**Hand-over after the customer visit: right hand for a humanoid arm**

The customer builds humanoid robots for research and service work. They need a five-fingered right hand of human shape that picks up cups, tools and bags. They expect to take 1,000 a year.

**What it must do**
- Open flat, close to a fist, and pinch between thumb and index finger. The thumb must swing across the palm by at least 65°.
- Press with 10 N at each fingertip and 15 N at the thumb tip, as greatest grip.
- Carry a 5 kg bucket on hooked fingers.
- Open or close any digit within 1 s.
- Keep its grip when the power is cut. The arm's stop does exactly that.
- Hold smooth objects without scratching them.

**Limits**
- Open length from the wrist face: 240 mm at most.
- Palm width without the thumb: 90 mm at most.
- Mass: 650 g at most.
- Dry indoor use.

**What it fits**
- The arm ends in a 38 mm spigot, 7 mm long, with four radial M3 threads at 90°, 3.75 mm from the shoulder. A 3 mm dowel stands 14 mm off centre, on the thumb side. The arm is 52 mm across there, and the joint should be flush.
- The hand goes on complete and is screwed up from outside.
- Power and data come on a five-pole, 12 mm aviation plug outside the arm: 24 V and RS485. The arm has 48 W for the hand at full grip. Nothing mechanical comes through the wrist.

**Money and making**
- Works cost: 2,500 euros at most.
- We are a small precision workshop for robot parts. We don't build motors or gearboxes, and fitters assemble by hand at a bench. Tooling money is tight, so repeated parts should share tools.

The designer's answer:

**Where the drives go**

Nothing mechanical crosses the wrist, so every drive sits inside the hand. A human-shaped hand wants twelve joints: two in each finger and four in the thumb. One 32 g servo per joint is 384 g. The rest of this hand comes to about 350 g, so that layout weighs some 730 g against a limit of 650 g. I use six servos, 192 g, and couple the other six joints by links.

We don't make motors, so I buy linear servos whose lead screws lock without power. That keeps the grip when the arm cuts the supply, with no brakes. One type serves all six places: 10 mm stroke, 105 N working, 150 N at stall. A single item bought 6,000 times a year also helps the cost. A slimmer in-line type stalls at 100 N. On the longest finger that gives 8.4 N at best, so it loses.

**Four servos in a palm**

A servo is 10.8 × 24.8 mm in section. Four lying flat in one row need 99 mm, and the palm may be 90 mm. Standing on edge, they take 24.8 mm of depth where the thumb and the electronics must go. So they lie in two rows. Middle and ring sit behind, with bearings 39 mm from the wrist face, and reach their knuckles by long push rods. Index and little sit in front, at 78.4 mm, with their motors tilted 28.5° down to pass under those rods.

**The finger**

Cords would only pull, and would need strong return springs. A rigid push rod closes the finger, opens it and holds it. From flat to fist the knuckle turns 83°. A 7.35 mm crank needs 2 × 7.35 × sin 41.5° = 9.7 mm of stroke; an 8 mm crank would need over 10.5 mm, more than the servo's 10 mm.

A curved link from the palm side of the knuckle to the back of the middle joint curls the end segment by about 75° more. The price is force. On the straight middle finger the rod's lever is 4.8 mm, and the pad moves as if on an arm of 72 + 40 = 112 mm, because the tip curls as the knuckle turns. That gives 150 × 4.8 / 112 = 6.4 N. At 35° the lever is 7.2 mm and the arm 106 mm: 10 N. I put the best lever at mid-curl, where a hand grips, and that leaves the straight finger weak.

Two 1.2 mm plates of hard 301 stainless carry each first segment, with the 1.5 mm nickel silver link between them. They pack to 4.1 mm in a 4.4 mm fork. Both joints turn on 2.48 mm axles of 420 stainless in 2.5 mm bores, with bronze bushes at the knuckle. An extension spring in each finger pulls it open against its servo, so that the play stays on one side.

**Where the thrust ends**

Gripping pushes each finger servo back. Its spherical bearing sits in an aluminium mount, and the mount bears on the rear wall of a pocket in the frame. A pull is the harder case: 10 N on the back of a straight middle fingertip puts 10 × 112 / 4.8, about 230 N, on the locked screw. M2 screws of class 12.9 at 0.6 N m clamp with 0.6 / (0.2 × 0.002) = 1,500 N each. At an assumed friction of 0.17 a pair holds 510 N. The bar for middle and ring finger sees about 445 N when both straight fingertips are loaded like that, so the margin is thin; the pocket's front wall, 0.12 mm away, is the stop.

The frame is 5.5 mm 7075 plate, milled from both sides, and everything hangs on it.

**A thumb that swings and bends**

One servo lies across the heel of the palm and turns the thumb's swivel through 75° on a 7.9 mm crank. A bending servo in the palm would have to push across that swing axis, so I put it in the thumb's own housing. That costs one moving cable. The servo pushes the middle segment; two stays make the base bend with it, and a link curls the tip. On a mean lever of 15.1 mm, stall thrust gives 150 × 15.1 = 2.26 N m at the base. I estimate 15.1 N at the pad open and 16.0 N shut, before friction.

**What 1,000 a year asks of the shapes**

Covers are moulded in PC-ABS, with draft. All four fingers share one cover mould, 4,000 parts a year, and only the end segments and their pads come in three lengths. The end segments are glass-filled PBT, because their lugs hold a pressed pin. Mouldings move with shrinkage, so each finger cover is located by one reamed bore, and its other axle passes a slot. Flat links and plates are laser-cut and reamed in a jig, which needs no press tool and less machining than milled links. Gripping faces are NBR rubber, moulded and bonded on.

**Wrist, wires and heat**

The wrist base has a register of 38.05 mm, 7.3 mm deep, and four radial 3.5 mm holes with sunk heads, so the closed hand slips on and is screwed from outside. Bored to the spigot's own 38 × 7 mm, the register could jam on it, or meet its end before the joint is flush. The socket sits on the back of the wrist. One board on the palm side of the frame makes 8 V in three converters, each for two fused servos, and passes heat to the frame through gap pads. The fingers hold no wires. The thumb's lead runs in one free 56 mm loop from its servo, through a flared gap in the housing, to a tie on a swing cheek.

**Putting it together**

Each finger is pinned up on the bench with its servo. The bearings are led into their mounts there, and the keepers screwed on. The front pair goes into the frame first, then the rear pair. The thumb is stacked from one side on its own axles and fitted whole. Board, wrist base and covers follow. For service, four screws free the back shell.

**Check against the brief**

- Flat and fist: fist met. Open, 3.3° of bend stays in each middle joint; the customer has yet to say whether that is flat enough, or the coupling link must be shortened. Shut, the knuckles stand at 83° and the middle joints at about 79°.
- Pinch: to be tested.
- Length: met, about 218 mm of the 240 mm allowed.
- Palm width: met, 80.7 mm against 90 mm; the spread little finger makes it about 82 mm.
- Mass: 540 g by specification, under the limit of 650 g; to be weighed before it counts as met.
- Fingertip 10 N: missed on a nearly straight finger, 6.4 N on the middle one. It is reached from about 35° on, at stall and without friction. Friction, still to be measured, moves that bend further on. Straight, it would take a servo of about 230 N in a palm that is already full, so before release the customer must tell me from what bend on the 10 N must be there.
- Thumb 15 N: missed with the thumb open, once friction counts. An estimate of 15.1 N leaves nothing for friction. Before release the bending crank must grow by the share that friction takes, which has to be measured, and the housing's tie screw beside the servo's nose must make way; on the same stroke the thumb then bends less, so fist and pinch must be checked again. The model doesn't have these changes yet: it still has the shorter crank and the tie screw beside the servo's nose.
- 5 kg: shared by four fingers, 12.5 N at 30 mm on a 6 mm lever is 63 N per rod, under the working thrust. To be proof-loaded.
- Time: met at rated speed, each under 1 s. Fingers 83 / 110 = 0.75 s, thumb bend 37 / 48 = 0.77 s, swing 75 / 100 = 0.75 s. To be tested under load.
- Thumb swing: met, 75° where 65° is asked. Within 10° of the open end of the swing, the bending thumb lands on the palm pad before its end of travel.
- Grip without power: the screws lock; to be tested at the 230 N above.
- Supply: designed for 2 A, 48 W, at full grip; to be tested. A start can draw 4.5 A for a moment, 108 W. Whether the arm can give that is still to be asked of the customer; if not, the board must stagger the servos' starts.
- Arm and plug: met in the nominal sizes. The register leaves the spigot 0.05 mm across and 0.3 mm at its end; the tolerances of both are still to be agreed with the customer.
- Smooth objects: to be tested. Palm, fingers and the last two thumb segments have rubber faces, but the thumb's housing is bare plastic.
- Dry indoor use: met, without seals.
- Cost: not costed. Before release, servos, parts and assembly must be priced and summed against the 2,500 euros. One servo type, a shared finger cover and laser-cut links serve it.

These weak spots remain. The swing has no spring, and leaves an estimated ±0.2 to 0.35 mm of play at the thumb pad; if the pinch fails on that, the swing must get one. Each thumb bearing keeper is ground to its own seat, so a new seat needs a new keeper. Behind each knuckle dowel the frame keeps a 0.8 mm web, loaded over 2.4 mm of depth; 230 N shears its two planes with about 60 MPa, where 7075-T6 bears some 330 MPa.

design.py (build123d, millimetres) builds the pieces and their assembly, and ends with product, the parts list, where each made piece names the folder of its shop programs. Its other words: bodies: what moves as one, the first standing still; joins: how the copies of a body hold; joints: a tree, each at 0 in the pose drawn; loops: pins that close a linkage; springs: their two ends; order: each copy with the way it comes from, and how far; show: about six seconds of the product at work; stands: false if it is held, hung or bolted down; mounted: what a wall, door or bench holds; part_of: the larger machine; carries: the load of its use; yearly: how many are made in a year; spec: the ratings, loads, sizes and flows of such a product; drives: what moves each axis; tools: tool points with their payload; harnesses: wires and cables with their ends, holds and runs, cut to length; tolerances: datums, sizes and fits that matter, by piece. Part 1 of 3:

FILE: design.py
"""Five-finger right robot hand: twelve joints, moved by six linear servos through rigid linkages."""

import cmath
import math
from bisect import bisect
from functools import cache
from itertools import accumulate

from build123d import *


# Hand coordinates: X from the wrist face to the fingertips, Y toward the thumb, Z toward the back of the hand.
# Points of a plane linkage are complex numbers. An outline is a list of (x, y, radius).
WRIST_HEIGHT = 179.1
HAND = Location(Plane((0, 0, WRIST_HEIGHT), x_dir=(0, 0, -1), z_dir=(0, -1, 0)))

# Fits and mouldings
AXLE_BORE, AXLE_D, AXLE_TAP, AXLE_DRILL = 2.5, 2.48, 4.0, 4.8
AXLES = {"short": 11.4, "medium": 13.4, "housing": 16, "long": 17.4}  # each runs through its mouldings, so that the screws' heads seat on its steel ends
CORED_BORE, AXLE_SLOT = 2.2, (3, 2.7)  # a moulding is located by one bore, which is cored small and reamed; its other axles pass slots
PIN_D, PIN_TIGHT, PIN_FREE = 2, 1.99, 2.02  # ISO 8734 hardened dowels
STUD_D, LUG_TIGHT = 2.01, 1.98  # the pressed ends of studs and shouldered pins (h6), and a dowel's bore in plastic lugs (H7)
PIN_LEAD, SEAT_LEAD = 0.2, 0.4
BUSH_SEAT, BUSH_D, BUSH_L = 3.5, 3.52, 1.8
COLLAR_D, STUD_TO, STUD_NECK, STUD_GROOVE = 3, 3.5, 1.6, 0.6
TAP_DRILL = {1.6: 1.25, 2: 1.6, 3: 2.5}
CLEAR = {1.6: 1.8, 2: 2.2, 2.2: 2.4, 3: 3.4}
HEAD_SEAT = 3.7  # across the flats
DRAFT, CORE_DRAFT = 1.0, 0.6
SHUT_OFF = 3.5  # lean of the edges along which a mould's halves shut on each other
SPLAY, SPLAY_H = 1.8, 10  # the further lean that a shell's sides need for it, and up to what height
PAD_SINK, PAD_PROUD = 0.75, 0.15

# Extension springs: wire, outside, bore of the loops, from each loop's centre to the coils, and from the digit's middle plane
TIP_WIRE, TIP_COIL_D, LOOP_BORE, LOOP_REACH, HOOK_Z = 0.4, 3, 2.1, (2.5, 1.3), 2.45
TIP_COILS = {"finger": (14, 0.39), "thumb": (10.4, 0.53)}  # length of the closed coils, and N/mm

# Servos, with motor and screw side by side: along x from the centre of the rear bearing, the motor toward z
STROKE, ROD_D, ROD_THREAD, SERVO_W = 10, 5, 3, 10.8
SERVO_REACH, SERVO_H, SERVO_OUTLET, CASE_TO = 39, 24.8, 17, 35
SENSOR_FROM, SENSOR_TO = 4.2, 7.2
RING_D, RING_W, BALL_D = 12, 3, 8  # ISO 12240 GE4 spherical plain bearing
SEAT_T, SEAT_R, SEAT_HOLE, TENON_W, TENON_FROM, TENON_TO = 4, 7.3, 10, 9, 5.55, 6.7
HORN_FILLET, CHAMFER_RUN_OUT = 1.2, 1.4  # in the root of the cheek's horn, which takes the swing servo's thrust; the tenons are chamfered as much, and the radius in which that ends
KEEPER_T, KEEPER_SLOT, PLATE_GAP, THRUST_PLAY = 1.4, 8.4, 11.2, 0.02  # a keeper is a shim: each is ground to leave this play with its own seat and mortises
EYE_D, EYE_NOSE, BLADE_T, EYE_THREAD, EYE_TAPER = 3.8, 1.7, 1.5, 2.8, (3, 4.4)
NUT_AF, NUT_T, NUT_RUN = 5.5, 1.5, 2.2  # ISO 4035 M3 lock nut, and the thread that is left for it
RELIEF_D, RELIEF_W = 2.3, 0.9  # under the shoulder of the bend rod end, which has no room for a nut
ROD_ENDS = {"swing": (5, 2.6), "bend": (8.95, 8.3), "front": (13.65, 4.8), "rear": (53.05, 4.8)}  # from the eye to the servo's rod, and to the root of the blade
NOTCH_X, NOTCH_D, NOTCH_FLOOR = -5.4, 5, 0.05  # the round notch in the bend rod end, where it passes the stays' axle

# Fingers: knuckle X and Y, fan angle, length of the end segment, bend as it stands
FINGERS = {"index": (136.8, 28.95, 2, "medium", 35), "middle": (136.8, 9.65, 0, "long", 52),
           "ring": (136.7, -9.65, -3, "medium", 59), "little": (136.4, -28.95, -6, "short", 63)}
END_LENGTH = {"long": 49, "medium": 44.5, "short": 38.5}
KNUCKLE_RANGE, END_OPEN = 83, 3.3
MIDDLE_JOINT = 32 - 2.5j
CRANK = cmath.rect(7.35, math.radians(140))
FINGER_STUD, STUD_BOSS = 5.7 + 2.5j, 1.9
ANCHOR = cmath.rect(4.6, math.radians(-102))
END_PIN = cmath.rect(4.7, math.radians(129))
LINK_T, PLATE_T, PLATE_FROM = 1.5, 1.2, 0.85
FORK_W, FORK_SLOT, CHANNEL_W = 8, 4.4, 8.2
TAIL_FROM, TAIL_Z, TAIL_T, TAIL_SCREW, TAIL_DOWEL, SLOT_FROM = -18.9, -5.7, 5.5, -15.9, -12.4, -5
# The finger servos lie on their sides in two rows; the motors of the front row dip under the push rods of the rear row
ROWS = {"front": (78.4, 2.5), "rear": (39, 3)}  # X and Z of the bearings
SERVO_LIE = {"index": ("front", 118.5), "middle": ("rear", -90), "ring": ("rear", 90), "little": ("front", -118.5)}  # row, and roll about the rod
# Rows of a limb: x, y from and to, z from and to, fullness (2 is an ellipse)
FIRST_ROWS = [(x, -w, w, z0, z1, n) for x, w, z0, z1, n in (
    (-10, 7.2, -9.3, 6.6, 3), (0, 7.8, -9.8, 7.3, 3), (6, 8, -10, 7.4, 2.9), (16, 7.6, -9.8, 7.3, 2.8), (27, 7.2, -9.3, 7, 2.7), (38, 6.8, -9, 6.2, 2.7))]
FIRST_SIDE = [(-6.3, 9, 0), (0, 0, 8.2), (8, -11, 0), (24, -11, 0), (27.6, -7.4, -1), (32, -2.5, 3.5), (31.2, 2.3, -1.25), (34.3, 5.3, 0), (34.6, 9, 0)]
FIRST_PAD = [(9.8, -12, 0), (22, -12, 0), (26.6, -4.5, 4), (27.6, 2.6, 4), (32.7, 5.7, 1), (33, 9, 0), (29.6, 9, 0), (29.4, 6.3, 0.8), (24, 4.3, 14),
             (8, 3.3, 1.8), (7.4, 9, 0), (2.4, 9, 0), (3.4, 0, 12)]
FIRST_CHANNEL = (-6.7, 4.6, 13)  # floor, roof, and where the two cores meet
LUG_ROOM = 3.8
LUG_CHAMFER = 0.3  # on the edges of an end segment's lugs, which pass the round corners of the cover's channel
END_FACET, END_SLOT_TOP = [(7.2, 10, 0), (1.1, 5.4, 0)], 6.2  # the slope at the root of an end segment's back, into which the links' slot just reaches
END_SEAM = (-4.2, 4.2, 6.15, 6.7)  # y and z, from and to: the seam across that slope, in front of the lugs

# Thumb: x along each link, y toward its gripping side, z across
SWING_AT = (60, 20.5, -17)
SWING_OPEN, SWING_SHUT, SWING_NOW = 15, 90, 25
BASE_OPEN, BASE_SHUT, BASE_NOW = 39, 76, 52
MIDDLE_OPEN, TIP_OPEN = -10, 9
BASE_OFFSET, BASE_LINK, MIDDLE_LINK, TIP_LINK = 11.3, 56, 22.6, 25.5
SWING_BEARING, SWING_CRANK = (-28.7, -11.3), cmath.rect(7.9, math.radians(-144.5))
BEND_BEARING, BEND_CRANK = 6.8 - 8.5j, cmath.rect(11.6, math.radians(-86))
THUMB_STUD = 2.9 - 8.6j
STAY_FOOT, STAY_HEAD = cmath.rect(10.4, math.radians(112)), -2.1 - 6.8j
THUMB_AXLES = [(0, 0), (STAY_HEAD.real, STAY_HEAD.imag)]
TIP_FOOT, TIP_HEAD = cmath.rect(4, math.radians(36)), cmath.rect(6.4, math.radians(-105))
SIDE_T, STAY_T, STAY_FROM = 1, 1, 6.7
SWIVEL_L, SWIVEL_SLOT, SWIVEL_CORE, NOSE_FROM, NOSE_R, EAR_R = 11.1, 6.8, 2.85, 5, 3.2, 2.5
SWIVEL_SLOT_ENDS = [(11, -14), (-3.3, 14)]
SPRING_FLOOR = cmath.rect(4.4, math.radians(160))  # from the bend axis to the floor of the spring's slot in the swivel
BASE_WIRE, BASE_COIL_R, BASE_PITCH, BASE_TURNS, BASE_WIND = 1, 3.6, 1.1, 5, 39  # torsion spring, and the degrees by which it is wound up as it stands
BASE_LEGS = [(72.7, 6.5), (BASE_NOW + 55, 1.1)]  # way and length, on the swivel and toward the bend servo's keeper
BASE_KNEE = (66, 2, 3.7)  # angle, radius and foot, by which the second leg steps over the bearing seat onto the keeper
SHAFT_D, SHAFT_TIGHT, SHAFT_FREE = 3, 2.98, 3.02
CHEEK_T, CHEEK_H, CHEEK_SCREWS, CHEEK_DOWELS, DOWEL_L, DOWEL_OUT = 4, 6.5, (-8.5, 10), (-12.5, 6), 6, 2.4
TIE_AT, TIE_HOLE = (1, -11.4), 3  # for a cable tie
HOUSING_HALF, HOUSING_WALL, HOUSING_SEAT = 9.8, 1.15, 3.5
HOUSING_RIM = [(-5.8, -3, 3.5), (-4.6, -9.5, 3.5), (-1.2, -14.6, 3.8), (5, -17.2, 4.5), (14, -18.7, 5), (27, -20.1, 5.5), (42, -21.3, 5.5), (53, -21.1, 5),
               (61, -19, 4.5), (66, -13, 4), (66, -3, 4), (61, 5, 4), (54, 8.6, 4), (45, 12.1, 4.8), (33, 14.1, 5.5), (22, 15, 5.5), (11, 15.2, 4.3), (2, 12.3, 3.4),
               (-4, 5, 3.5)]  # x, y, width of the rounded edge
HOUSING_POSTS = [(0, 0), (49.7, 5.2)]
HOUSING_TIES, TIE_SEAT = [(0.3, -12.3), (44.7, -18)], 7.4  # screws from the back half into the front one
LEAD_EXIT, LEAD_GAP = (10.5, 14.5, 0), 6.4
SERVO_RELIEF, RELIEF_WALL = (37.5, 42.5), 0.85  # x from and to, and the wall that is left, where the bend servo's corner rocks toward the housing
BAY_LIP = [(53, 9.4, 0), (61.3, 5.8, 6), (63.6, 1.6, 0), (63.6, 9.4, 0)]  # x and z of what is cut off the lip over the middle segment, to leave a land of 0.5
SCOOP = (27, 17, 21.5, 0.9)  # centre, radius, depth
THUMB_ROWS = [(x, y0, y1, -w, w, n) for x, y0, y1, w, n in (
    (-13, -17.3, 7.8, 10, 5), (0, -17, 7.7, 10, 4.6), (5, -16.2, 7.4, 9.7, 4.2), (10, -14.9, 6.8, 9.1, 3.5), (18, -12.6, 6, 8.2, 3), (28, -10.3, 5.3, 7.5, 3))]
THUMB_ROOM = [(x, y0, y1, -w, w, n) for x, y0, y1, w, n in (
    (-26, -16, 6.4, 8.35, 6.5), (0.5, -15.1, 5.9, 8, 6.5), (4, -14.2, 5.7, 7.7, 6), (10, -12.8, 4.7, 6.7, 4), (18, -10.6, 4.2, 5.7, 3.8), (29, -8.6, 4, 5.3, 4.1))]
THUMB_EAR = (-2.7, -8.3, 8.9)
THUMB_BEVEL = (-5, -3, 10, 163, 5)  # a point of its crease, the way in which it falls to the root, and its slope
THUMB_SIDE = [THUMB_EAR, (1, -19, 0), (22, -19, 0), (24.7, -6.9, -2.9), (22.6, 0, 3.7), (19.9, 4.1, -1), (20.4, 9, 0), (5.3, 9, 0), (2, -1.35, 6.55), (-6.6, 0.9, -0.9)]
THUMB_BAND = [(10.4, -19, 0), (18.6, -19, 0), (20.6, -7, 4), (18.6, -1, 4), (18.2, 3, 2), (17.3, 5, 2), (17.3, 10, 0), (6.2, 10, 0), (5, 3.4, 2.5), (8.2, -2, 5), (6.8, -8.5, 4)]
TIP_ROWS = [(x, y0, y1, -w, w, n) for x, y0, y1, w, n in (
    (-3, -11.2, 5, 7.5, 3), (4, -9.8, 5.2, 7.4, 2.8), (12, -8.2, 5.8, 7, 2.6), (19, -6.4, 5.8, 6.4, 2.5))]
TIP_FORK_W = FORK_W

# Palm: x, half width, height of the crown, fullness
RIM_Z, SEAM_X, SHELL_WALL, SHELL_LIP = -8.4, 48.5, 1.2, 0.9
BACK_ROWS = [(47, 34.6, 15, 4.1), (52, 37, 15, 4.3), (60, 38.4, 15, 4.5), (72, 39.5, 14.9, 4.9), (92, 40.35, 14.7, 5.9), (112, 40.35, 14.5, 6.4),
             (123, 40.25, 14.4, 6.5), (128, 40.1, 14, 6.5), (132, 39.9, 12.7, 6.1), (135, 39.6, 10.8, 5.8)]
VALLEY_FROM, VALLEY_DEPTH, VALLEY_WIDTH = 114, 4, 4.2
SHELL_EDGE = [(127.5, -44, 0), (128.6, -38, 4), (134, -29, 11), (129.3, -19.5, 2.5), (135.3, -9.7, 12), (130, 0, 2.5), (135.5, 9.6, 12), (129.7, 19.4, 2.5),
              (135.3, 29, 11), (128.6, 37.6, 3), (129, 44, 0)]
SHELL_SCREWS = [(71.5, 35.4), (117.4, 36.8), (74, -35.4), (116, -36.6)]
SHELL_SEAT_Z, SHELL_BORE = -1.2, 3.45
PALM_ROWS = [(47, 34.6, -27, 3.2), (52, 37, -32.4, 4.3), (57, 38, -34.1, 4.6), (64, 38.8, -34.3, 4.6), (74, 39.6, -34, 4.5), (81, 40, -31.5, 4.5),
             (88, 40.3, -25, 4.5), (95, 40.35, -19.8, 4.5), (102, 40.35, -18.4, 4.5), (119, 40.3, -18, 4.5), (127, 40.1, -16.6, 4.5)]
PALM_TO, PALM_WALL, PALM_PAD_T, PALM_PAD_Z = 125.3, 1.3, 1, -12
PALM_FILLET, PALM_BOSS_D = PALM_WALL / 2, 4.6
PALM_MOUTH = (33.3, -26.7, 3.6)  # half width, crown and fullness of the land inside its edge at the wrist
PALM_CORNER = [(119.6, 41), (94, 36.2)]  # the shallow corner beside the thumb is solid beyond this line
PALM_PAD = [(53.5, -45, 0), (124.2, -45, 0), (124.2, 45, 0), (103, 45, 0), (95.2, 6, 14.5), (53.5, 6, 3)]
WELL = [(40, 10, 0), (92.5, 10, 10.5), (100, 48, 0), (40, 48, 0)]  # the hollow in which the thumb swings
WELL_GATES = [(45, 73, -22.5), (70, 82.4, -19.9)]  # X from and to, and Z: openings in its wall for the swing servo and for the thumb's lead
WELL_LEDGE = (83.2, 20.6, -12.1)  # X from, Y to, and Z: a step in its corner, over the index finger's motor
WELL_BEVEL = (97, 13, 17, 35, 0.56)  # its outer corner sinks where the bent thumb lies: X, spread, Y from and to, share of the depth
LINER_T, LINER_EDGE = 0.5, [(70, 16.5, 1), (78.5, 16.5, 1), (78.5, 10.6, 1), (83, 10.6, 1), (83, 20.8, 2), (93.3, 20.8, 1), (96.8, 38.2, 1), (70, 37.2, 1)]
PALM_SCREWS = [(119.5, 19.3), (119.5, -18.6), (97.5, -33.6), (121.9, 35.2)]  # through the frame into the cover
WRIST_ROWS = [(3, 26, (26, 2), (-26, 2)), (16, 25.8, (25.5, 2), (-26, 2)), (27, 25.3, (22.5, 2.1), (-25.5, 2.1)), (35, 26.3, (18, 2.6), (-25.5, 2.3)),
              (41, 30.3, (15.6, 3.4), (-26.2, 2.7)), (48.5, 35.3, (15, 4.15), (-28.7, 3.4)), (50, 36, (15, 4.2), (-29.5, 3.6))]  # crown and fullness of each side
WELL_END = (8.8, 1.6)  # the wrist cover's wall at the end of the thumb's hollow: Y of its free edge at the rim, and thickness
WRIST_SCREWS = [(29.5, 10), (29.5, -10)]
SOCKET_X, SOCKET_Z, SOCKET_D, PANEL_T = 21.5, 18.5, 12, 1.7  # GX12 panel socket
SOCKET_HOLE = SOCKET_D + 0.2

# Wrist flange and chassis. The flange slips over the arm's 38 mm spigot and its 3 mm dowel, and four radial M3 screws fix it from outside
FLANGE_D, FLANGE_T, REGISTER_D, REGISTER_T, CABLE_HOLE = 52, 7.5, 38.05, 7.3, 12  # the register clears the spigot's end, so that the flange seats on the arm's shoulder
BOLT_X, BOLT_D, BOLT_SEAT, BOLT_SINK, CLOCK_AT, CLOCK_D = 3.75, 3.5, 6, 3.2, (14, 0), 3.1
SPIGOT_D, SPIGOT_TO, SPIGOT_FLAT, POST_D, POST_TO, POST_GAP = 48, 9.5, 20.4, 46, 32, 29
POST_SCREWS = [(x, y) for x in (14, 27.5) for y in (-17.5, 17.5)]
FRAME_Z, FRAME_T = -8.2, 5.5
FRAME_TOP = FRAME_Z + FRAME_T
FRAME_EDGE = [(9.8, 21, 1), (47.5, 21, 3.2), (47.5, 30.3, 1), (53, 34.5, 8), (62, 36.6, 20), (72, 37.5, 20), (92, 38.4, 20), (126.3, 38.4, 2)]
SWING_POCKET_Z, PIN_RELIEF, POCKET_R = -3.9, 0.6, 1.6
LEAD_SLOTS = [(70.3, 89, 8.2, 16), (70.3, 89, -12.2, -5)]  # X and Y, from and to
MOUNT_T, MOUNT_HALF, MOUNT_R = {"front": 4, "rear": 6}, 9.5, 7.2
MOUNT_PLAY = 0.12  # a mount is screwed down against the rear wall of its pocket, and has this room in front
MOUNT_SCREW, MOUNT_TAP, MOUNT_DRILL, MOUNT_SEAT, MOUNT_SINK = 7.6, 5.2, 6.2, 4.2, 2.1
MOUNT_KEEPER_T, KEEPER_FOOT, KEEPER_SCREW_Z, MIDDLE_SCREW_Z = {"front": 1.5, "rear": 2}, {"front": -4.6, "rear": -5.5}, 2.2, 3.8
BOARD_T, SPACER_L, SLEEVE_L = 1.2, 2.6, 3.45
BOARD_Z = FRAME_Z - SPACER_L
BOARD_EDGE = [(76.5, -11.8, 1), (70.1, -11.8, 1), (70.1, -36, 1), (93.5, -37.2, 1), (93.5, -29.5, 1), (106, -29.5, 1), (106, -35, 1), (116.4, -35, 1), (116.4, 25.5, 1), (98.8, 25.5, 1),
              (96.3, 14, 6), (89.6, 7.5, 6), (76.5, 7.5, 1)]
SERVO_SOCKETS, HOST_SOCKET = [(82.6, -26.4 + 5.8 * k) for k in (2, 1, 3, 4, 5, 0)], (73.1, -25.3)  # JST PH and XH
SERVO_RAILS = {"J1": "+8VB", "J2": "+8VA", "J3": "+8VB", "J4": "+8VC", "J5": "+8VC", "J6": "+8VA"}
BOARD_SCREWS = [(111, -31.5), (113.9, -0.3), (91.7, 5.5), (90.4, -33.8)]
GAP_PAD, GAP_PADS = (16, 6, 3), [(102.2, -26.3), (102.2, -1.9), (102.2, 4.5)]  # squeezed between board and frame, behind the converters and the diode


# ---------------------------------------------------------------- linkages

def turn(degrees):
    return cmath.rect(1, math.radians(degrees))


def angle(point):
    return math.degrees(cmath.phase(point))


def xy(point):
    return point.real, point.imag


def meet(a, reach_a, b, reach_b, side):
    """Where two links from the pivots a and b join."""
    span = abs(b - a)
    along = (reach_a ** 2 - reach_b ** 2 + span ** 2) / (2 * span)
    return a + (b - a) / span * complex(along, side * math.sqrt(reach_a ** 2 - along ** 2))


COUPLER_L = round(abs(MIDDLE_JOINT + END_PIN * turn(-END_OPEN) - ANCHOR), 2)
STAY_L = round(abs(BASE_LINK + STAY_HEAD * turn(MIDDLE_OPEN) - STAY_FOOT * turn(-BASE_OPEN)), 2)
TIP_LINK_L = round(abs(MIDDLE_LINK + TIP_HEAD * turn(TIP_OPEN) - TIP_FOOT * turn(-MIDDLE_OPEN)), 2)
COUPLER_STUD, TIP_LINK_STUD = COUPLER_L - 3.9 + 0.6j, TIP_LINK_L - 3.5 - 1.6j


def aimed(start, toward, upright=False):
    """The place of a link that points from start to toward, in the XY plane or, upright, in the XZ plane."""
    if upright:
        return Pos(start.real, 0, start.imag) * Rot(0, -angle(toward - start), 0)
    return Pos(*xy(start)) * Rot(0, 0, angle(toward - start))


def hooked(link, start, end):
    """The place of an extension spring between two studs, and the distance between its loops' centres."""
    slack = LOOP_BORE - STUD_NECK
    return link * aimed(start, end) * Pos(slack / 2, 0, HOOK_Z), abs(end - start) - slack


class Finger:
    """The places of one finger's links in the hand."""

    def __init__(self, name, x, y, fan, size, bend):
        self.name, self.size, self.bend = name, size, bend
        self.knuckle = Pos(x, y, 0) * Rot(0, 0, fan)
        self.first = self.knuckle * Rot(0, bend, 0)
        self.end = self.first * Pos(MIDDLE_JOINT.real, 0, MIDDLE_JOINT.imag) * Rot(0, self.curl(bend), 0)
        end_pin = MIDDLE_JOINT + END_PIN * turn(-self.curl(bend))
        self.coupler = self.first * aimed(ANCHOR * turn(bend), end_pin, True)
        link_stud = ANCHOR * turn(bend) + COUPLER_STUD * (end_pin - ANCHOR * turn(bend)) / COUPLER_L
        self.spring, self.spring_l = hooked(self.first * Location(Plane.XZ), FINGER_STUD, link_stud)
        self.row, self.roll = SERVO_LIE[name]
        self.bearing = bearing = complex((ROWS[self.row][0] - x) / math.cos(math.radians(fan)), ROWS[self.row][1])
        pin = CRANK * turn(-bend)
        self.servo = self.knuckle * aimed(bearing, pin, True)
        self.case = self.servo * Rot(self.roll, 0, 0)
        self.ring = Pos(self.servo.position)
        self.eye = self.servo * Pos(abs(pin - bearing), 0, 0)
        self.travel = [abs(CRANK * turn(-a) - bearing) - abs(pin - bearing) for a in (0, KNUCKLE_RANGE)]

    @staticmethod
    def curl(bend):
        return angle(END_PIN / (meet(MIDDLE_JOINT, abs(END_PIN), ANCHOR * turn(bend), COUPLER_L, -1) - MIDDLE_JOINT))


class Thumb:
    """The places of the thumb's links in the hand."""

    def __init__(self, swing, bend):
        self.swivel = Pos(SWING_AT) * Rot(-swing, 0, 0) * Location(Plane((0, 0, 0), x_dir=(0, 1, 0), z_dir=(0, 0, -1)))
        self.base = self.swivel * Pos(BASE_OFFSET, 0, 0) * Rot(0, 0, bend)
        foot = STAY_FOOT * turn(-bend)
        head = meet(BASE_LINK, abs(STAY_HEAD), foot, STAY_L, 1)
        self.stay = self.base * aimed(foot, head)
        self.middle_bend = angle((head - BASE_LINK) / STAY_HEAD)
        self.middle = self.base * Pos(BASE_LINK, 0, 0) * Rot(0, 0, self.middle_bend)
        foot = TIP_FOOT * turn(-self.middle_bend)
        head = meet(MIDDLE_LINK, abs(TIP_HEAD), foot, TIP_LINK_L, 1)
        self.tip_link = self.middle * aimed(foot, head)
        self.spring, self.spring_l = hooked(self.middle, THUMB_STUD, foot + TIP_LINK_STUD * (head - foot) / TIP_LINK_L)
        self.tip_bend = angle((head - MIDDLE_LINK) / TIP_HEAD)
        self.tip = self.middle * Pos(MIDDLE_LINK, 0, 0) * Rot(0, 0, self.tip_bend)
        pin = BASE_LINK + BEND_CRANK * turn(self.middle_bend)
        self.bend_reach = abs(pin - BEND_BEARING)
        self.bend_seat = self.base * Pos(*xy(BEND_BEARING)) * Rot(-90, 0, 0)
        self.bend_servo = self.base * aimed(BEND_BEARING, pin) * Rot(-90, 0, 0)
        self.bend_eye = self.bend_servo * Pos(self.bend_reach, 0, 0)
        bearing = Vector(SWING_AT[0], *SWING_BEARING)
        push = (self.swivel * Pos(SWING_CRANK.real, 0, SWING_CRANK.imag)).position - bearing
        self.swing_reach = push.length
        self.swing_seat = Location(Plane(bearing, x_dir=(0, 1, 0), z_dir=(0, 0, -1)))
        self.swing_servo = Location(Plane(bearing, x_dir=push, z_dir=push.cross(Vector(1, 0, 0))))
        self.swing_eye = self.swing_servo * Pos(self.swing_reach, 0, 0)


fingers = [Finger(name, *sizes) for name, sizes in FINGERS.items()]
thumb = Thumb(SWING_NOW, BASE_NOW)
front_row, rear_row = ([f for f in fingers if f.row == row] for row in ROWS)
REAR_HALF = round((rear_row[0].ring.position.Y - rear_row[1].ring.position.Y) / 2, 3)
MOUNT_SEATS = {"front": [0], "rear": [-REAR_HALF, REAR_HALF]}
MOUNTS = [*(("front", f.ring) for f in front_row), ("rear", rear_row[1].ring * Pos(0, REAR_HALF))]
GAPS_Y = [(a.knuckle.position.Y + b.knuckle.position.Y) / 2 for a, b in zip(fingers, fingers[1:])]


# ---------------------------------------------------------------- sketches and sculpted bodies

def belt(wheels):
    """The face inside a belt laid anticlockwise round circles (x, y, r); a negative r is a hollow, 0 a corner."""
    runs, edges = [], []
    for (x0, y0, r0), (x1, y1, r1) in zip(wheels, [*wheels[1:], wheels[0]]):
        a, b = complex(x0, y0), complex(x1, y1)
        slope = (r0 - r1) / abs(b - a)
        out = (b - a) / abs(b - a) * complex(slope, -math.sqrt(1 - slope ** 2))
        runs.append((a + r0 * out, b + r1 * out, out * 1j))
    for (start, end, way), (onward, _, _) in zip(runs, [*runs[1:], runs[0]]):
        edges.append(Edge.make_line(xy(start), xy(end)))
        if abs(onward - end) > 1e-6:
            edges.append(Edge.make_tangent_arc(xy(end), xy(way), xy(onward)))
    return Face(Wire(edges))


def rounded(corners):
    """The face inside an anticlockwise polygon whose corners (x, y, r) are filleted."""
    points, wheels = [complex(x, y) for x, y, _ in corners], []
    for before, here, after, (_, _, r) in zip([points[-1], *points], points, [*points[1:], points[0]], corners):
        way = (here - before) / abs(here - before)
        bend = cmath.phase((after - here) / way)
        r = math.copysign(r, bend)
        wheels.append((*xy(here + way * r * complex(-math.tan(bend / 2), 1)), r))
    return belt(wheels)


def oblong(x0, x1, y0, y1, r=0):
    return rounded([(x0, y0, r), (x1, y0, r), (x1, y1, r), (x0, y1, r)])


def block(x0, x1, y0, y1, z0, z1):
    return Solid.make_box(x1 - x0, y1 - y0, z1 - z0, Plane((x0, y0, z0)))


def peg(plane, at, d, start, end, draft=0.0):
    """A round boss or hole square to a plane, d across at start and widening by the draft toward end."""
    foot = Plane(plane.from_local_coords((*at, start)), z_dir=plane.z_dir * math.copysign(1, end - start))
    length = abs(end - start)
    if draft:
        return Solid.make_cone(d / 2, d / 2 + length * math.tan(math.radians(draft)), length, foot)
    return Solid.make_cylinder(d / 2, length, foot)


def drill(plane, places, d, start=-60, end=60, draft=0.0):
    """Cuts round holes in the piece that is being built."""
    add([peg(plane, at, d, start, end, draft) for at in places], mode=Mode.SUBTRACT)


def between(rows, stations):
    """Evenly spaced rows on curves through the given ones, which never overshoot."""
    steps = [math.dist(a[:5], b[:5]) for a, b in zip(rows, rows[1:])]
    rates = [[(v - u) / h for u, v in zip(a, b)] for a, b, h in zip(rows, rows[1:], steps)]
    slopes = [rates[0], *([2 * p * q / (p + q) if p * q > 0 else 0 for p, q in zip(a, b)] for a, b in zip(rates, rates[1:])), rates[-1]]
    run, out = [0, *accumulate(steps)], []
    for s in (run[-1] * i / (stations - 1) for i in range(stations)):
        k = min(bisect(run, s), len(steps)) - 1
        t, h = (s - run[k]) / steps[k], steps[k]
        out.append([(1 + 2 * t) * (1 - t) ** 2 * a + t * (1 - t) ** 2 * h * p + t * t * (3 - 2 * t) * b + t * t * (t - 1) * h * q
                    for a, b, p, q in zip(rows[k], rows[k + 1], slopes[k], slopes[k + 1])])
    return out


def arch(half, high, n, shares, lean=0.0):
    """Points (y, z) at shares of the way over half a superellipse, whose sides lean in by lean."""
    fine = [(math.cos(k * math.pi / 400), math.sin(k * math.pi / 400) ** (2 / n) if 0 < k < 400 else 0) for k in range(401)]
    fine = [complex((half - lean * rise) * math.copysign(abs(c) ** (2 / n), c), high * rise) for c, rise in fine]
    run = [0, *accumulate(abs(b - a) for a, b in zip(fine, fine[1:]))]
    spots = [(min(bisect(run, share * run[-1]), 400) - 1, share * run[-1]) for share in shares]
    return [xy(fine[i] + (fine[i + 1] - fine[i]) * (s - run[i]) / (run[i + 1] - run[i])) for i, s in spots]


def ring(points):
    return Wire([Edge.make_spline([Vector(p) for p in points], periodic=True, parameters=list(range(len(points) + 1)))])


def limb(rows, under=0.0, tip=None, ruled=False):
    """A smooth solid through rows, lying under their surface by so much, and domed as far as x = tip."""
    rows = [(x, y0 + under, y1 - under, z0 + under, z1 - under, n) for x, y0, y1, z0, z1, n in rows]
    if tip:
        x, y0, y1, z0, z1, n = rows[-1]
        y, z = (y0 + y1) / 2, (z0 + z1) / 2
        for f in (0.93, 0.8, 0.6, 0.38, 0.14):
            rows.append((x + (tip - under - x) * (1 - f ** 2.3) ** (1 / 2.3), y + (y0 - y) * f, y + (y1 - y) * f, z + (z0 - z) * f, z + (z1 - z) * f, n))
    sections = []
    for x, y0, y1, z0, z1, n in rows if ruled else between(rows, 26 if tip else 10):
        upper = arch((y1 - y0) / 2, (z1 - z0) / 2, n, [(k + 0.5) / 12 for k in range(12)])
        points = [(x, (y0 + y1) / 2 + side * y, (z0 + z1) / 2 + side * z) for side in (1, -1) for y, z in upper]
        sections.append(ring(points[15:] + points[:15]))
    return Solid.make_loft(sections, ruled)


def vault(rows, under=0.0, past=0.0, dent=None, stations=20, spots=28, splayed=False):
    """A smooth half body through rows (x, half width, rim, crown, fullness), under their surface by so much, and cut off flat past the rim.
    Splayed, its sides run out to the rim at the angle of a shut-off."""
    splay = math.tan(math.radians(SPLAY)) * splayed
    side, grid = math.copysign(1, rows[0][3] - rows[0][2]), []
    for x, half, rim, crown, n in between(rows, stations):
        lean = abs(crown - rim) * math.tan(math.radians(2 * DRAFT))
        grid.append([Vector(x, y, rim + z - (dent(x, y, z) if dent else 0)) for y, z in arch(half, crown - rim, n, [k / spots for k in range(spots + 1)], lean)])
    sections = []
    for i, row in enumerate(grid):
        points = []
        for k, point in enumerate(row):
            across = row[min(k + 1, spots)] - row[max(k - 1, 0)]
            inward = (grid[min(i + 1, stations - 1)][k] - grid[max(i - 1, 0)][k]).cross(across).normalized() * side
            points.append(point + Vector(0, inward.Y, inward.Z) * (under / (1 - inward.X ** 2)))
        for k in (0, -1):
            points[k] = Vector(points[k].X, points[k].Y, row[k].Z - side * past)
        points = [p + Vector(0, math.copysign(splay * max(SPLAY_H - side * (p.Z - row[0].Z), 0), p.Y), 0) for p in points]
        sections.append(Wire([Edge.make_spline(points, parameters=list(range(spots + 1))), Edge.make_line(points[-1], points[0])]))
    return Solid.make_loft(sections)


def pillow(under=0.0):
    """One side of the thumb housing: flat on top, and rounded down to its rim."""
    rim = [complex(x, y) for x, y, _ in HOUSING_RIM]
    inward = [1j * (b - a) / abs(b - a) for a, b in zip([rim[-1], *rim], [*rim[1:], rim[0]])]
    levels = []
    for t in (math.radians(a) for a in range(-6, 79, 12)):
        z = (HOUSING_HALF - under) * math.sin(t) / math.sin(math.radians(78))
        levels.append(ring([(*xy(p + way * (under + 0.03 * z + (edge - under) * (1 - math.cos(t)))), z) for p, way, (_, _, edge) in zip(rim, inward, HOUSING_RIM)]))
    return Solid.make_loft(levels)


def prism(face, reach=14, draft=DRAFT):
    """A face drawn out to both sides of a mould's parting, narrowing by the draft."""
    halves = [Solid.extrude_taper(f, f.normal_at() * reach, draft) for f in (face, -face)]
    return halves[0].fuse(halves[1])


# ---------------------------------------------------------------- shells

def valley(x, y, z):
    """How far the back sinks between two knuckles."""
    return VALLEY_DEPTH * (max(x - VALLEY_FROM, 0) / 17) ** 2 * sum(math.exp(-((y - gap) / VALLEY_WIDTH) ** 2) for gap in GAPS_Y)


@cache
def back_body(under=0.0, splayed=False):
    return vault([(x, half, RIM_Z, crown, n) for x, half, crown, n in BACK_ROWS], under, 0.3 + under / 5, valley, 32, 48, splayed)


def make_back_shell():
    with BuildPart() as bosses:
        add([peg(Plane.XY, at, 5.3, FRAME_TOP, 16, DRAFT) for at in SHELL_SCREWS])
        for x, y in SHELL_SCREWS:
            extrude(Pos(x, y + math.copysign(3, y), FRAME_TOP) * oblong(-2.2, 2.2, -3, 3), 18, taper=-DRAFT)
    with BuildPart() as shell:
        add(back_body())
        extrude(Pos(0, 0, RIM_Z) * rounded([(SEAM_X, 44, 0), (SEAM_X, -44, 0), *SHELL_EDGE]), 26, taper=CORE_DRAFT, mode=Mode.INTERSECT)
        add(back_body(SHELL_WALL).moved(Pos(0.001, 0, 0)) - bosses.part, mode=Mode.SUBTRACT)
        drill(Plane.XY, SHELL_SCREWS, SHELL_BORE, SHELL_SEAT_Z, 16, CORE_DRAFT)
        drill(Plane.XY, SHELL_SCREWS, CLEAR[1.6], FRAME_TOP, 0)
        skin = shell.faces().sort_by(SortBy.AREA)[-1]
        fillet([edge for edge in skin.outer_wire().edges() if edge.bounding_box().min.X > PALM_TO], SHELL_LIP)
    return shell.part


def well_bevel(x, y, z):
    """How far the palm sinks toward the outer corner of the thumb's hollow."""
    at, spread, start, end, share = WELL_BEVEL
    t = min(max((y - start) / (end - start), 0), 1)
    return z * share * t * t * (3 - 2 * t) * math.exp(-((x - at) / spread) ** 2)


@cache
def palm_body(under=0.0):
    return vault([(x, half, RIM_Z, crown, n) for x, half, crown, n in PALM_ROWS], under, 0.3 + under / 5, well_bevel, 26, 36)


def well(under=0.0):
    """The thumb's hollow in the palm, grown by under."""
    plan = Face(rounded(WELL).outer_wire().offset_2d(under, kind=Kind.INTERSECTION)) if under else rounded(WELL)
    x, y, z = WELL_LEDGE
    ledge = Solid.extrude_taper(-(Pos(0, 0, RIM_Z + 4) * oblong(x + under, 110, 0, y - under, 2 - under)), (0, 0, z + under - RIM_Z - 4), DRAFT)
    return Solid.extrude_taper(-(Pos(0, 0, RIM_Z + 3) * plan), (0, 0, -34), -DRAFT) - ledge


def palm_pad_zone():
    return Solid.extrude_taper(-(Pos(0, 0, PALM_PAD_Z) * rounded(PALM_PAD)), (0, 0, -26), -DRAFT)


def well_gates():
    with BuildPart() as gates:
        for start, end, z in WELL_GATES:
            extrude(Pos(0, 0, RIM_Z) * oblong(start, end, 5, 13), z - RIM_Z, taper=SHUT_OFF)
    return gates.part


def palm_room():
    """The inside of the palm cover, rounded at the roots of its walls and bosses. The last boss is joined to the corner."""
    *bosses, corner = PALM_SCREWS
    end, (x, y) = PALM_TO - PALM_WALL, (v - PALM_BOSS_D / 2 for v in corner)
    plan = rounded([(40, -45, 0), (end, -45, 0), (end, y, 1.5), (x, y, PALM_BOSS_D / 2), *((*p, 0) for p in PALM_CORNER), (40, PALM_CORNER[-1][1], 0)])
    with BuildPart() as room:
        add(palm_body(PALM_PAD_T + PALM_WALL))
        add(Solid.extrude_taper(-(Pos(0, 0, RIM_Z + 2) * plan), (0, 0, -32), DRAFT), mode=Mode.INTERSECT)
        add(well(PALM_WALL), mode=Mode.SUBTRACT)
        drill(Plane.XY, bosses, PALM_BOSS_D, RIM_Z + 2, -22, DRAFT)
        floor = room.faces().filter_by(GeomType.BSPLINE).sort_by(SortBy.AREA)[-1]
        fillet([edge for edge in floor.edges() if edge.center().Z < RIM_Z - 2 and edge.center().X > SEAM_X], PALM_FILLET)
    return room.part


def palm_mouth(under=0.0):
    """Blunts the cover's inner edge at the wrist."""
    half, crown, n = PALM_MOUTH
    return vault([(x, half, RIM_Z, crown, n) for x in (SEAM_X - 2, SEAM_X + 3)], under, 0.5, stations=2, splayed=True)


def make_palm_cover():
    with BuildPart() as cover:
        add(palm_body(PAD_PROUD))
        extrude(Pos(0, 0, RIM_Z) * oblong(SEAM_X, PALM_TO, -45, 45), -30, taper=CORE_DRAFT, mode=Mode.INTERSECT)
        add(palm_pad_zone() - palm_body(PALM_PAD_T), mode=Mode.SUBTRACT)
        add(well(), mode=Mode.SUBTRACT)
        add(palm_room(), mode=Mode.SUBTRACT)
        add(palm_mouth() - well(PALM_WALL + PALM_FILLET / 4), mode=Mode.SUBTRACT)
        add(well_gates(), mode=Mode.SUBTRACT)
        for y in GAPS_Y:  # fins between the fingers
            extrude(Pos(PALM_TO, y, RIM_Z) * oblong(-0.9, 3.6, -0.9, 0.9, 0.6), -6.5, taper=DRAFT)
        add([peg(Plane.XY, at, 4.4, FRAME_Z, RIM_Z) for at in PALM_SCREWS])
        drill(Plane.XY, PALM_SCREWS, 1.48, FRAME_Z - 5.4, FRAME_Z, CORE_DRAFT)
    return cover.part


def make_palm_pad():
    with BuildPart() as pad:
        add(palm_body())
        add(palm_pad_zone(), mode=Mode.INTERSECT)
        add(palm_body(PALM_PAD_T), mode=Mode.SUBTRACT)
    return pad.part


WRIST_PARTING = Plane((FLANGE_T, 0, 0), x_dir=(SEAM_X - FLANGE_T, 0, RIM_Z), z_dir=(-RIM_Z, 0, SEAM_X - FLANGE_T))


@cache
def wrist_body(side, under=0.0, splayed=False):
    rows = [(x, half, RIM_Z * (x - FLANGE_T) / (SEAM_X - FLANGE_T), *(back if side > 0 else palm)) for x, half, back, palm in WRIST_ROWS]
    return vault(rows, under, 0.3 + under / 5, None, 16, splayed=splayed)


def wrist_blank(side):
    with BuildPart() as blank:
        add(wrist_body(side))
        split(bisect_by=WRIST_PARTING, keep=Keep.TOP if side > 0 else Keep.BOTTOM)
        extrude(Pos(0, 0, RIM_Z if side > 0 else 0) * oblong(FLANGE_T, SEAM_X - 0.05, -45, 45), side * 36, taper=CORE_DRAFT, mode=Mode.INTERSECT)
    return blank.part


def socket_dish(under=0.0):
    return peg(Plane.XY, (SOCKET_X, 0), 17.4 + under, SOCKET_Z - under, 30, 33)


def wrist_back_blank():
    with BuildPart() as room:
        add(wrist_body(1, SHELL_WALL))
        add(socket_dish(PANEL_T), mode=Mode.SUBTRACT)
        drill(Plane.XY, WRIST_SCREWS, 4.5, FRAME_TOP, 24, CORE_DRAFT)
    with BuildPart() as cover:
        add(wrist_blank(1))
        add(room.part, mode=Mode.SUBTRACT)
        add(socket_dish(), mode=Mode.SUBTRACT)
        drill(Plane.XY, WRIST_SCREWS, 1.55, FRAME_TOP + 9, FRAME_TOP, CORE_DRAFT)
    return cover.part


def make_wrist_back():
    return cored(wrist_back_blank(), peg(Plane.XY, (SOCKET_X, 0), SOCKET_HOLE, 10, 30))


def well_end(under=0.0):
    """What lies behind the inner face and the free edge of the wall that ends the thumb's hollow."""
    (y, thick), depth = WELL_END, 22
    dx, dy = (depth * math.tan(math.radians(a)) for a in (DRAFT, SHUT_OFF))
    with BuildPart() as wall:
        loft([Pos(under - k * dx, under - k * dy, RIM_Z - 0.1 - k * depth) * oblong(SEAM_X - thick, 55, y, 45) for k in (0, 1)])
    return wall.part


def make_wrist_front():
    with BuildPart() as room:
        add(wrist_body(-1, SHELL_WALL))
        drill(Plane.XY, WRIST_SCREWS, 7, FRAME_Z, -30, DRAFT)
        add(well_end(), mode=Mode.SUBTRACT)
    with BuildPart() as cover:
        add(wrist_blank(-1))
        add(room.part, mode=Mode.SUBTRACT)
        drill(Plane.XY, WRIST_SCREWS, 4.6, FRAME_Z - 1.5, -30, DRAFT)
        drill(Plane.XY, WRIST_SCREWS, CLEAR[2.2])
    return cover.part


# ---------------------------------------------------------------- finger and thumb mouldings

def axle_seats(plane, places, length):
    """A hexagonal seat for a screw head at each end of an axle."""
    for side in (1, -1):
        for at in places:
            hexagon = rounded([(*xy(complex(*at) + HEAD_SEAT / math.sqrt(3) * turn(60 * k)), 0) for k in range(6)])
            extrude(plane.offset(side * length / 2) * (hexagon if side > 0 else -hexagon), 4, taper=-3 * DRAFT, mode=Mode.SUBTRACT)


def axle_slot(plane, at):
    """Lets an axle pass whatever the moulding's shrinkage."""
    (x, y), (length, width) = at, AXLE_SLOT
    extrude(plane * belt([(x + side * (length - width) / 2, y, width / 2) for side in (1, -1)]), 12, both=True, mode=Mode.SUBTRACT)


def first_cores():
    """The channel through a first segment, as its root and its front half."""
    floor, roof, waist = FIRST_CHANNEL
    w, section = CHANNEL_W / 2, Plane.YZ.offset(waist)
    bore = section * rounded([(-w, floor, 1.2), (w, floor, 1.2), (w, roof, 0.7), (-w, roof, 0.7)])
    with BuildPart() as root:
        extrude(bore, -35, taper=-CORE_DRAFT)
        extrude(Plane.YZ.offset(7) * oblong(-w - 0.1, w + 0.1, -13, 0), -29, taper=-CORE_DRAFT)  # slot for the bracket
        extrude(Plane.YZ.offset(-6.1) * oblong(-w - 0.15, w + 0.15, -1, 11), -15.9, taper=-CORE_DRAFT)  # stepped slot for the crank
        extrude(Plane.YZ.offset(-4.1) * oblong(-2.5, 2.5, 0, 11), -17.9, taper=-CORE_DRAFT)
        extrude(Plane.YZ.offset(-1.9) * oblong(-2.35, 2.35, 0, 6.2), -4, taper=-CORE_DRAFT)
    with BuildPart() as front:
        extrude(bore, 35, taper=-CORE_DRAFT)
    return root.part, front.part


def first_pad_zone():
    return prism(Plane.XZ * rounded(FIRST_PAD), draft=-DRAFT)


def cored(blank, *cores):
    with BuildPart() as piece:
        add(blank)
        add(cores, mode=Mode.SUBTRACT)
    return piece.part


def first_blank():
    with BuildPart() as cover:
        add(limb(FIRST_ROWS))
        add(prism(Plane.XZ * belt(FIRST_SIDE)), mode=Mode.INTERSECT)
        add(first_pad_zone() - limb(FIRST_ROWS, PAD_SINK), mode=Mode.SUBTRACT)
        axle_seats(Plane.XZ, [(0, 0), xy(MIDDLE_JOINT)], AXLES["short"])
        axle_slot(Plane.XZ, (0, 0))
        drill(Plane.XZ, [xy(MIDDLE_JOINT)], CORED_BORE)
    return cover.part


def make_finger_cover():
    return cored(first_blank(), *first_cores(), peg(Plane.XZ, xy(MIDDLE_JOINT), AXLE_BORE, -12, 12))


def make_finger_pad():
    with BuildPart() as pad:
        add(limb(FIRST_ROWS, -PAD_PROUD))
        add(first_pad_zone(), mode=Mode.INTERSECT)
        add(limb(FIRST_ROWS, PAD_SINK), mode=Mode.SUBTRACT)
    return pad.part


def end_body(size, under=0.0):
    length = END_LENGTH[size]
    rows = [(-2, 6.6, -5.7, 7.2, 2.8), (6, 6.6, -5.2, 8.4, 2.7), (length / 2, 6.2, -2.9, 9.2, 2.5), (length - 13, 5.9, -3.2, 7.7, 2.5), (length - 5, 5.3, -3.2, 5.4, 2.5)]
    return limb([(x, -w, w, z0, z1, n) for x, w, z0, z1, n in rows], under, length - PAD_PROUD)


def end_pad_zone(size):
    length = END_LENGTH[size]
    return prism(Plane.XZ * rounded([(6, -9, 0), (length + 2, -9, 0), (length + 2, 10, 0), (length - 14.5, 10, 0), (length - 17, 0.6, 4), (7, -1.2, 3)]), draft=-DRAFT)

def end_core(size):
    """The slot for the links, which runs on into the segment to core it out."""
    w = FORK_SLOT / 2
    with BuildPart() as core:
        extrude(Plane.YZ.offset(4.6) * oblong(-w, w, -9, END_SLOT_TOP), -22, taper=-CORE_DRAFT)
        extrude(Plane.YZ.offset(3.8) * oblong(*END_SEAM), -21.2, taper=-CORE_DRAFT)
        loft([Plane.YZ.offset(4) * oblong(0.1 - w, w - 0.1, -1.3, END_SLOT_TOP - 0.1, 1), Plane.YZ.offset(END_LENGTH[size] - 5) * oblong(-1.6, 1.6, -0.7, 3.4, 1)])
    return core.part


def end_fork():
    with BuildPart() as fork:
        add(prism(Plane.XZ * belt([(0.5, 0, 2.9), (5.2, -3.6, 0), (5.2, 5.2, 0), (*xy(END_PIN), 2.35), (-3.5, 0.25, -1)]), FORK_W / 2))  # hollowed for the spring
        chamfer(fork.faces().filter_by(Axis.Y).edges(), LUG_CHAMFER)
    return fork.part


def end_blank(size):
    with BuildPart() as segment:
        add(end_body(size))
        add(prism(Plane.XZ * belt([(5.4, -8, 0), (60, -8, 0), (60, 10, 0), *END_FACET, (0.6, 4.6, 0), (0, 0, -LUG_ROOM), (3.3, -2.4, 0)])), mode=Mode.INTERSECT)
        add(end_pad_zone(size) - end_body(size, PAD_SINK), mode=Mode.SUBTRACT)
        add(end_fork())
    return segment.part


def make_end_segment(size):
    with BuildPart() as segment:
        add(end_blank(size))
        add(end_core(size), mode=Mode.SUBTRACT)
        drill(Plane.XZ, [(0, 0)], AXLE_BORE)
        drill(Plane.XZ, [xy(END_PIN)], LUG_TIGHT)  # the pin is pressed into both lugs, and the link turns on it
    return segment.part


def make_tip_pad(size):
    with BuildPart() as pad:
        add(end_body(size, -PAD_PROUD))
        add(end_pad_zone(size), mode=Mode.INTERSECT)
        add(end_body(size, PAD_SINK), mode=Mode.SUBTRACT)
    return pad.part


def scoop(under=0.0):
    x, y, r, depth = SCOOP
    ball = (r * r + depth * depth) / (2 * depth)
    return Solid.make_sphere(ball + under, Plane((x, y, HOUSING_HALF - depth + ball), x_dir=(0, 0, 1), z_dir=(1, 0, 0)))


def housing_notches():
    """In the housing's rim: a notch for the swivel's nose, and half of the flared gap through which the lead runs free."""
    with BuildPart() as notches:
        extrude(oblong(-9, -1, -2.65, 6), SWIVEL_L / 2 + 0.3, taper=SHUT_OFF)
        extrude(Plane(LEAD_EXIT, x_dir=(1, 0, 0), z_dir=(0, 1, 0)).offset(-2) * belt([(0, 0, LEAD_GAP / 2), (-4, 0, LEAD_GAP / 2)]), 4, taper=-12)
    return notches.part


@cache
def thumb_housing():
    ear = BASE_LINK + complex(*THUMB_EAR[:2]) * turn(MIDDLE_OPEN)
    with BuildPart() as room:
        extrude(Pos(0, 0, -0.5) * oblong(*SERVO_RELIEF, 0, 16), SERVO_W / 2 + 0.5, taper=DRAFT)
        add(pillow(RELIEF_WALL), mode=Mode.INTERSECT)
        add(pillow(HOUSING_WALL))
        add(scoop(HOUSING_WALL), mode=Mode.SUBTRACT)
        drill(Plane.XY, HOUSING_POSTS + HOUSING_TIES, 5.6, STAY_FROM, 12, DRAFT)
        drill(Plane.XY, HOUSING_TIES, 4.7, -2, 12, CORE_DRAFT)
    with BuildPart() as housing:
        add(pillow())
        split(bisect_by=Plane.XY)
        add(scoop(), mode=Mode.SUBTRACT)
        add(room.part, mode=Mode.SUBTRACT)
        # Mouth for the swivel, and bay for the middle segment, wide enough for its root to swing in
        extrude(belt([(*xy(ear), THUMB_EAR[2] + 0.35), (BASE_LINK, -0.6, 17.4), (63, -16.7, 0), (63.5, -24, 0), (72, -24, 0), (72, 14, 0), (53, 14, 0),
                      (49.7, 5.15, -2.8)]), 11, taper=-CORE_DRAFT, mode=Mode.SUBTRACT)
        extrude(Plane.XZ * rounded(BAY_LIP), 24, mode=Mode.SUBTRACT)
        extrude(rounded([(-9, 3.2, 0), (-1, 3.2, 2), (3.2, 5.3, 3), (10.5, 18, 0), (-9, 18, 0)]), 11, taper=-DRAFT, mode=Mode.SUBTRACT)
        add(housing_notches(), mode=Mode.SUBTRACT)
        drill(Plane.XY, HOUSING_POSTS, HOUSING_SEAT, AXLES["housing"] / 2, 12, DRAFT)
        axle_slot(Plane.XY, HOUSING_POSTS[1])
    return housing.part


def make_thumb_housing_front(bore=AXLE_BORE):
    with BuildPart() as housing:
        add(thumb_housing())
        drill(Plane.XY, HOUSING_POSTS[:1], bore)
        drill(Plane.XY, HOUSING_TIES, 1.38, 5.6, 0, CORE_DRAFT)
    return housing.part


def make_thumb_housing_back(bore=AXLE_BORE):
    with BuildPart() as housing:
        add(thumb_housing().mirror(Plane.XY))
        drill(Plane.XY, HOUSING_POSTS[:1], bore)
        drill(Plane.XY, HOUSING_TIES, HOUSING_SEAT, -TIE_SEAT, -12, DRAFT)
        drill(Plane.XY, HOUSING_TIES, 1.85, -TIE_SEAT, 0, CORE_DRAFT)
    return housing.part


def thumb_band_zone():
    return prism(rounded(THUMB_BAND), draft=-DRAFT)


def thumb_cover_blank():
    with BuildPart() as cover:
        add(limb(THUMB_ROWS))
        add(prism(belt(THUMB_SIDE)), mode=Mode.INTERSECT)
        add(thumb_band_zone() - limb(THUMB_ROWS, PAD_SINK), mode=Mode.SUBTRACT)
        x, y, z, fall, slope = THUMB_BEVEL
        for side in (1, -1):
            split(bisect_by=Plane((x, y, side * z), z_dir=(*xy(turn(fall) * math.tan(math.radians(slope))), side)), keep=Keep.BOTTOM)
        axle_seats(Plane.XY, THUMB_AXLES, AXLES["long"])
        drill(Plane.XY, THUMB_AXLES, AXLE_SLOT[1])
        axle_seats(Plane.XY, [(MIDDLE_LINK, 0)], AXLES["medium"])
        drill(Plane.XY, [(MIDDLE_LINK, 0)], CORED_BORE)
    return cover.part


def thumb_cover_core():
    """The room for the links, with grooves along which the cover slides over the ends of the long axles"""
    width, half = AXLE_SLOT[1], AXLES["long"] / 2 + 0.1
    with BuildPart() as core:
        add(limb(THUMB_ROOM, ruled=True))
        for x, y in THUMB_AXLES:
            extrude(Plane.YZ.offset(x) * oblong(y - width / 2, y + width / 2, -half, half), -23, taper=-CORE_DRAFT)
    return core.part


def make_thumb_cover():
    return cored(thumb_cover_blank(), thumb_cover_core(), peg(Plane.XY, (MIDDLE_LINK, 0), AXLE_BORE, -12, 12))


def make_thumb_band():
    with BuildPart() as band:
        add(limb(THUMB_ROWS, -PAD_PROUD))
        add(thumb_band_zone(), mode=Mode.INTERSECT)
        add(limb(THUMB_ROWS, PAD_SINK), mode=Mode.SUBTRACT)
    return band.part


def thumb_tip_body(under=0.0):
    return limb(TIP_ROWS, under, TIP_LINK - PAD_PROUD)


def thumb_tip_zone():
    return prism(belt([(-1.6, -14, 0), (30, -14, 0), (30, 9, 0), (2.8, 9, 0), (2.5, 3.3, 0), (0, 0, -4), (1, -4.1, 0), (-0.7, -8, 0)]))


def thumb_tip_core():
    w = FORK_SLOT / 2
    with BuildPart() as core:
        extrude(Plane.YZ.offset(3.4) * oblong(-8.3, 8, -w, w), -20, taper=-CORE_DRAFT)
        loft([Plane.YZ.offset(3) * oblong(-7.2, 2.6, 0.1 - w, w - 0.1, 1), Plane.YZ.offset(TIP_LINK - 4) * oblong(-2.8, 2.2, -1.8, 1.8, 1)])
    return core.part


def thumb_tip_blank():
    with BuildPart() as tip:
        add(thumb_tip_body(PAD_SINK))
        add(thumb_tip_zone(), mode=Mode.INTERSECT)
        add(prism(belt([(0, -0.2, 2.7), (*xy(TIP_HEAD), 2.1), (5, -6.5, 0), (5, 1.8, 0)]), TIP_FORK_W / 2))
    return tip.part


def make_thumb_tip():
    with BuildPart() as tip:
        add(thumb_tip_blank())
        add(thumb_tip_core(), mode=Mode.SUBTRACT)
        drill(Plane.XY, [(0, 0)], AXLE_BORE)
        drill(Plane.XY, [xy(TIP_HEAD)], LUG_TIGHT)
    return tip.part


def make_thumb_pad():
    with BuildPart() as pad:
        add(thumb_tip_body(-PAD_PROUD))
        add(thumb_tip_zone(), mode=Mode.INTERSECT)
        add(thumb_tip_body(PAD_SINK), mode=Mode.SUBTRACT)
    return pad.part


# ---------------------------------------------------------------- flat links and plates

def finger_plate_plan():
    return belt([(*xy(CRANK), 2), (0, 0, 2.45), (4.4, -1.65, -1.3), (9.2, -1.9, 3.3), (27, -3.1, 2.6), (*xy(MIDDLE_JOINT), 2.45), (28.6, 1.6, -2.2), (9.9, 2.25, -2.25),
                 (*xy(FINGER_STUD), STUD_BOSS), (-0.5, 8.4, -4.1)])


def coupler_plan():
    return belt([(0, 0, 2), (7, 19.4, 22), (24, -21.2, -20), (COUPLER_L, 0, 2), (COUPLER_STUD.real - 0.5, -7.4, 10), (COUPLER_L - 7, -19.4, 22),
                 (COUPLER_L - 24, 21.2, -20)])


def side_plate_plan():
    return belt([(0, 0, 2.7), (0.9, -5.4, -2), (4.2, -13, 1.3), (42.1, -7.4, 6), (51, -5.6, -2.2), (BASE_LINK, 0, 2.7), (*xy(BASE_LINK + TIP_FOOT), 2),
                 (53.6, 4.6, -1.5), (*HOUSING_POSTS[1], 2.3), (30, 22.6, -20)])


def mortise():
    """Takes the tenons of a bearing seat and its keeper, along x from the bearing's centre."""
    return RING_W / 2 - SEAT_T - THRUST_PLAY / 2, RING_W / 2 + KEEPER_T + THRUST_PLAY / 2, TENON_W / 2 + 0.05


def side_plate_mortise():
    x0, x1, half = mortise()
    return Pos(*xy(BEND_BEARING)) * oblong(x0, x1, -half, half)


def middle_plate_plan():
    return belt([(0, 0, 2.45), (*xy(STAY_HEAD), 2.45), (*xy(BEND_CRANK), 2.2), (*xy(THUMB_STUD), STUD_BOSS), (7.1, -8, -2.25), (MIDDLE_LINK, 0, 2.45), (4.1, -0.7, -1.45)])


def cheek_plan(stock=0.0):
    """Across the hand: x is the hand's Y, y its Z. The mortise and the edge that stands on the frame may keep stock."""
    x0, x1, half = mortise()
    (y, z), (_, axis_y, axis_z), foot, back = SWING_BEARING, SWING_AT, FRAME_Z + stock, FRAME_Z - CHEEK_H
    return belt([(y + x0 - 2.3, foot, 0), (y + x0 + 1.8, z - half, 4), (y + 18, back - 20, -20), (12, back - 3, -3), (axis_y, axis_z, 4.3), (axis_y + 1.5 - stock / 3, foot, 0),
                 (y + x1 - stock, foot, 0), (y + x1 - stock, z - half + stock, 0), (y + x0 + HORN_FILLET, z - half + HORN_FILLET, stock - HORN_FILLET), (y + x0 + stock, foot, 0)])


def seat_plan():
    """A round seat with a tenon on each side; the cutter's radius runs out on the round."""
    half = TENON_W / 2
    right = [(TENON_FROM, -half - 1.6, -1.6), (TENON_TO, -half, 0), (TENON_TO, half, 0), (TENON_FROM, half + 1.6, -1.6), (0, 2.1, SEAT_R - 2.1)]
    return belt(right + [(-y, -z, r) for y, z, r in right])


def seat_keeper_plan():
    half, slot = TENON_W / 2 - 0.15, KEEPER_SLOT / 2
    return belt([(slot, -half, 0), (TENON_TO, -half, 0), (TENON_TO, half, 0), (5.4, half, 0), (3.4, 5, 2), (-3.4, 5, 2), (-5.4, half, 0), (-TENON_TO, half, 0),
                 (-TENON_TO, -half, 0), (-slot, -half, 0), (0, 0, -slot)])


def mount_plan(row):
    """Across the hand, about the height of the bearings."""
    half = MOUNT_SEATS[row][-1] + MOUNT_HALF
    return rounded([(-half, -MOUNT_R, 0), (half, -MOUNT_R, 0), (half, MOUNT_R, 4.5), (-half, MOUNT_R, 4.5)])


def mount_keeper_plan(row):
    half, slot, low = MOUNT_SEATS[row][-1] + MOUNT_HALF, KEEPER_SLOT / 2, KEEPER_FOOT[row]
    slots = [wheel for y in MOUNT_SEATS[row] for wheel in ((y - slot, low, 0), (y, 0, -slot), (y + slot, low, 0))]
    return belt([(-half, low, 0), *slots, (half, low, 0), (half - 4.5, MOUNT_R - 4.5, 4.5), (4.5 - half, MOUNT_R - 4.5, 4.5)])


def mount_screws(row):
    return [side * (MOUNT_SEATS[row][-1] + MOUNT_SCREW) for side in (1, -1)]


def keeper_holes(row):
    """A screw at each end, and two between the bar's bearings."""
    return [(y, KEEPER_SCREW_Z) for y in mount_screws(row)] + ([(0, MIDDLE_SCREW_Z), (0, -MIDDLE_SCREW_Z)] if row == "rear" else [])


# Holes of the flat pieces: diameter, places
FINGER_PLATE_HOLES = {AXLE_BORE: [(0, 0), xy(MIDDLE_JOINT)], PIN_TIGHT: [xy(CRANK), xy(FINGER_STUD)]}
COUPLER_HOLES = {PIN_FREE: [(0, 0), (COUPLER_L, 0)], PIN_TIGHT: [xy(COUPLER_STUD)]}
SIDE_PLATE_HOLES = {AXLE_BORE: [(0, 0), (BASE_LINK, 0), HOUSING_POSTS[1]], PIN_TIGHT: [xy(BASE_LINK + TIP_FOOT)]}
MIDDLE_PLATE_HOLES = {AXLE_BORE: [(0, 0), xy(STAY_HEAD), (MIDDLE_LINK, 0)], PIN_TIGHT: [xy(BEND_CRANK), xy(THUMB_STUD)]}
STAY_HOLES = {PIN_TIGHT: [(0, 0)], AXLE_BORE: [(STAY_L, 0)]}
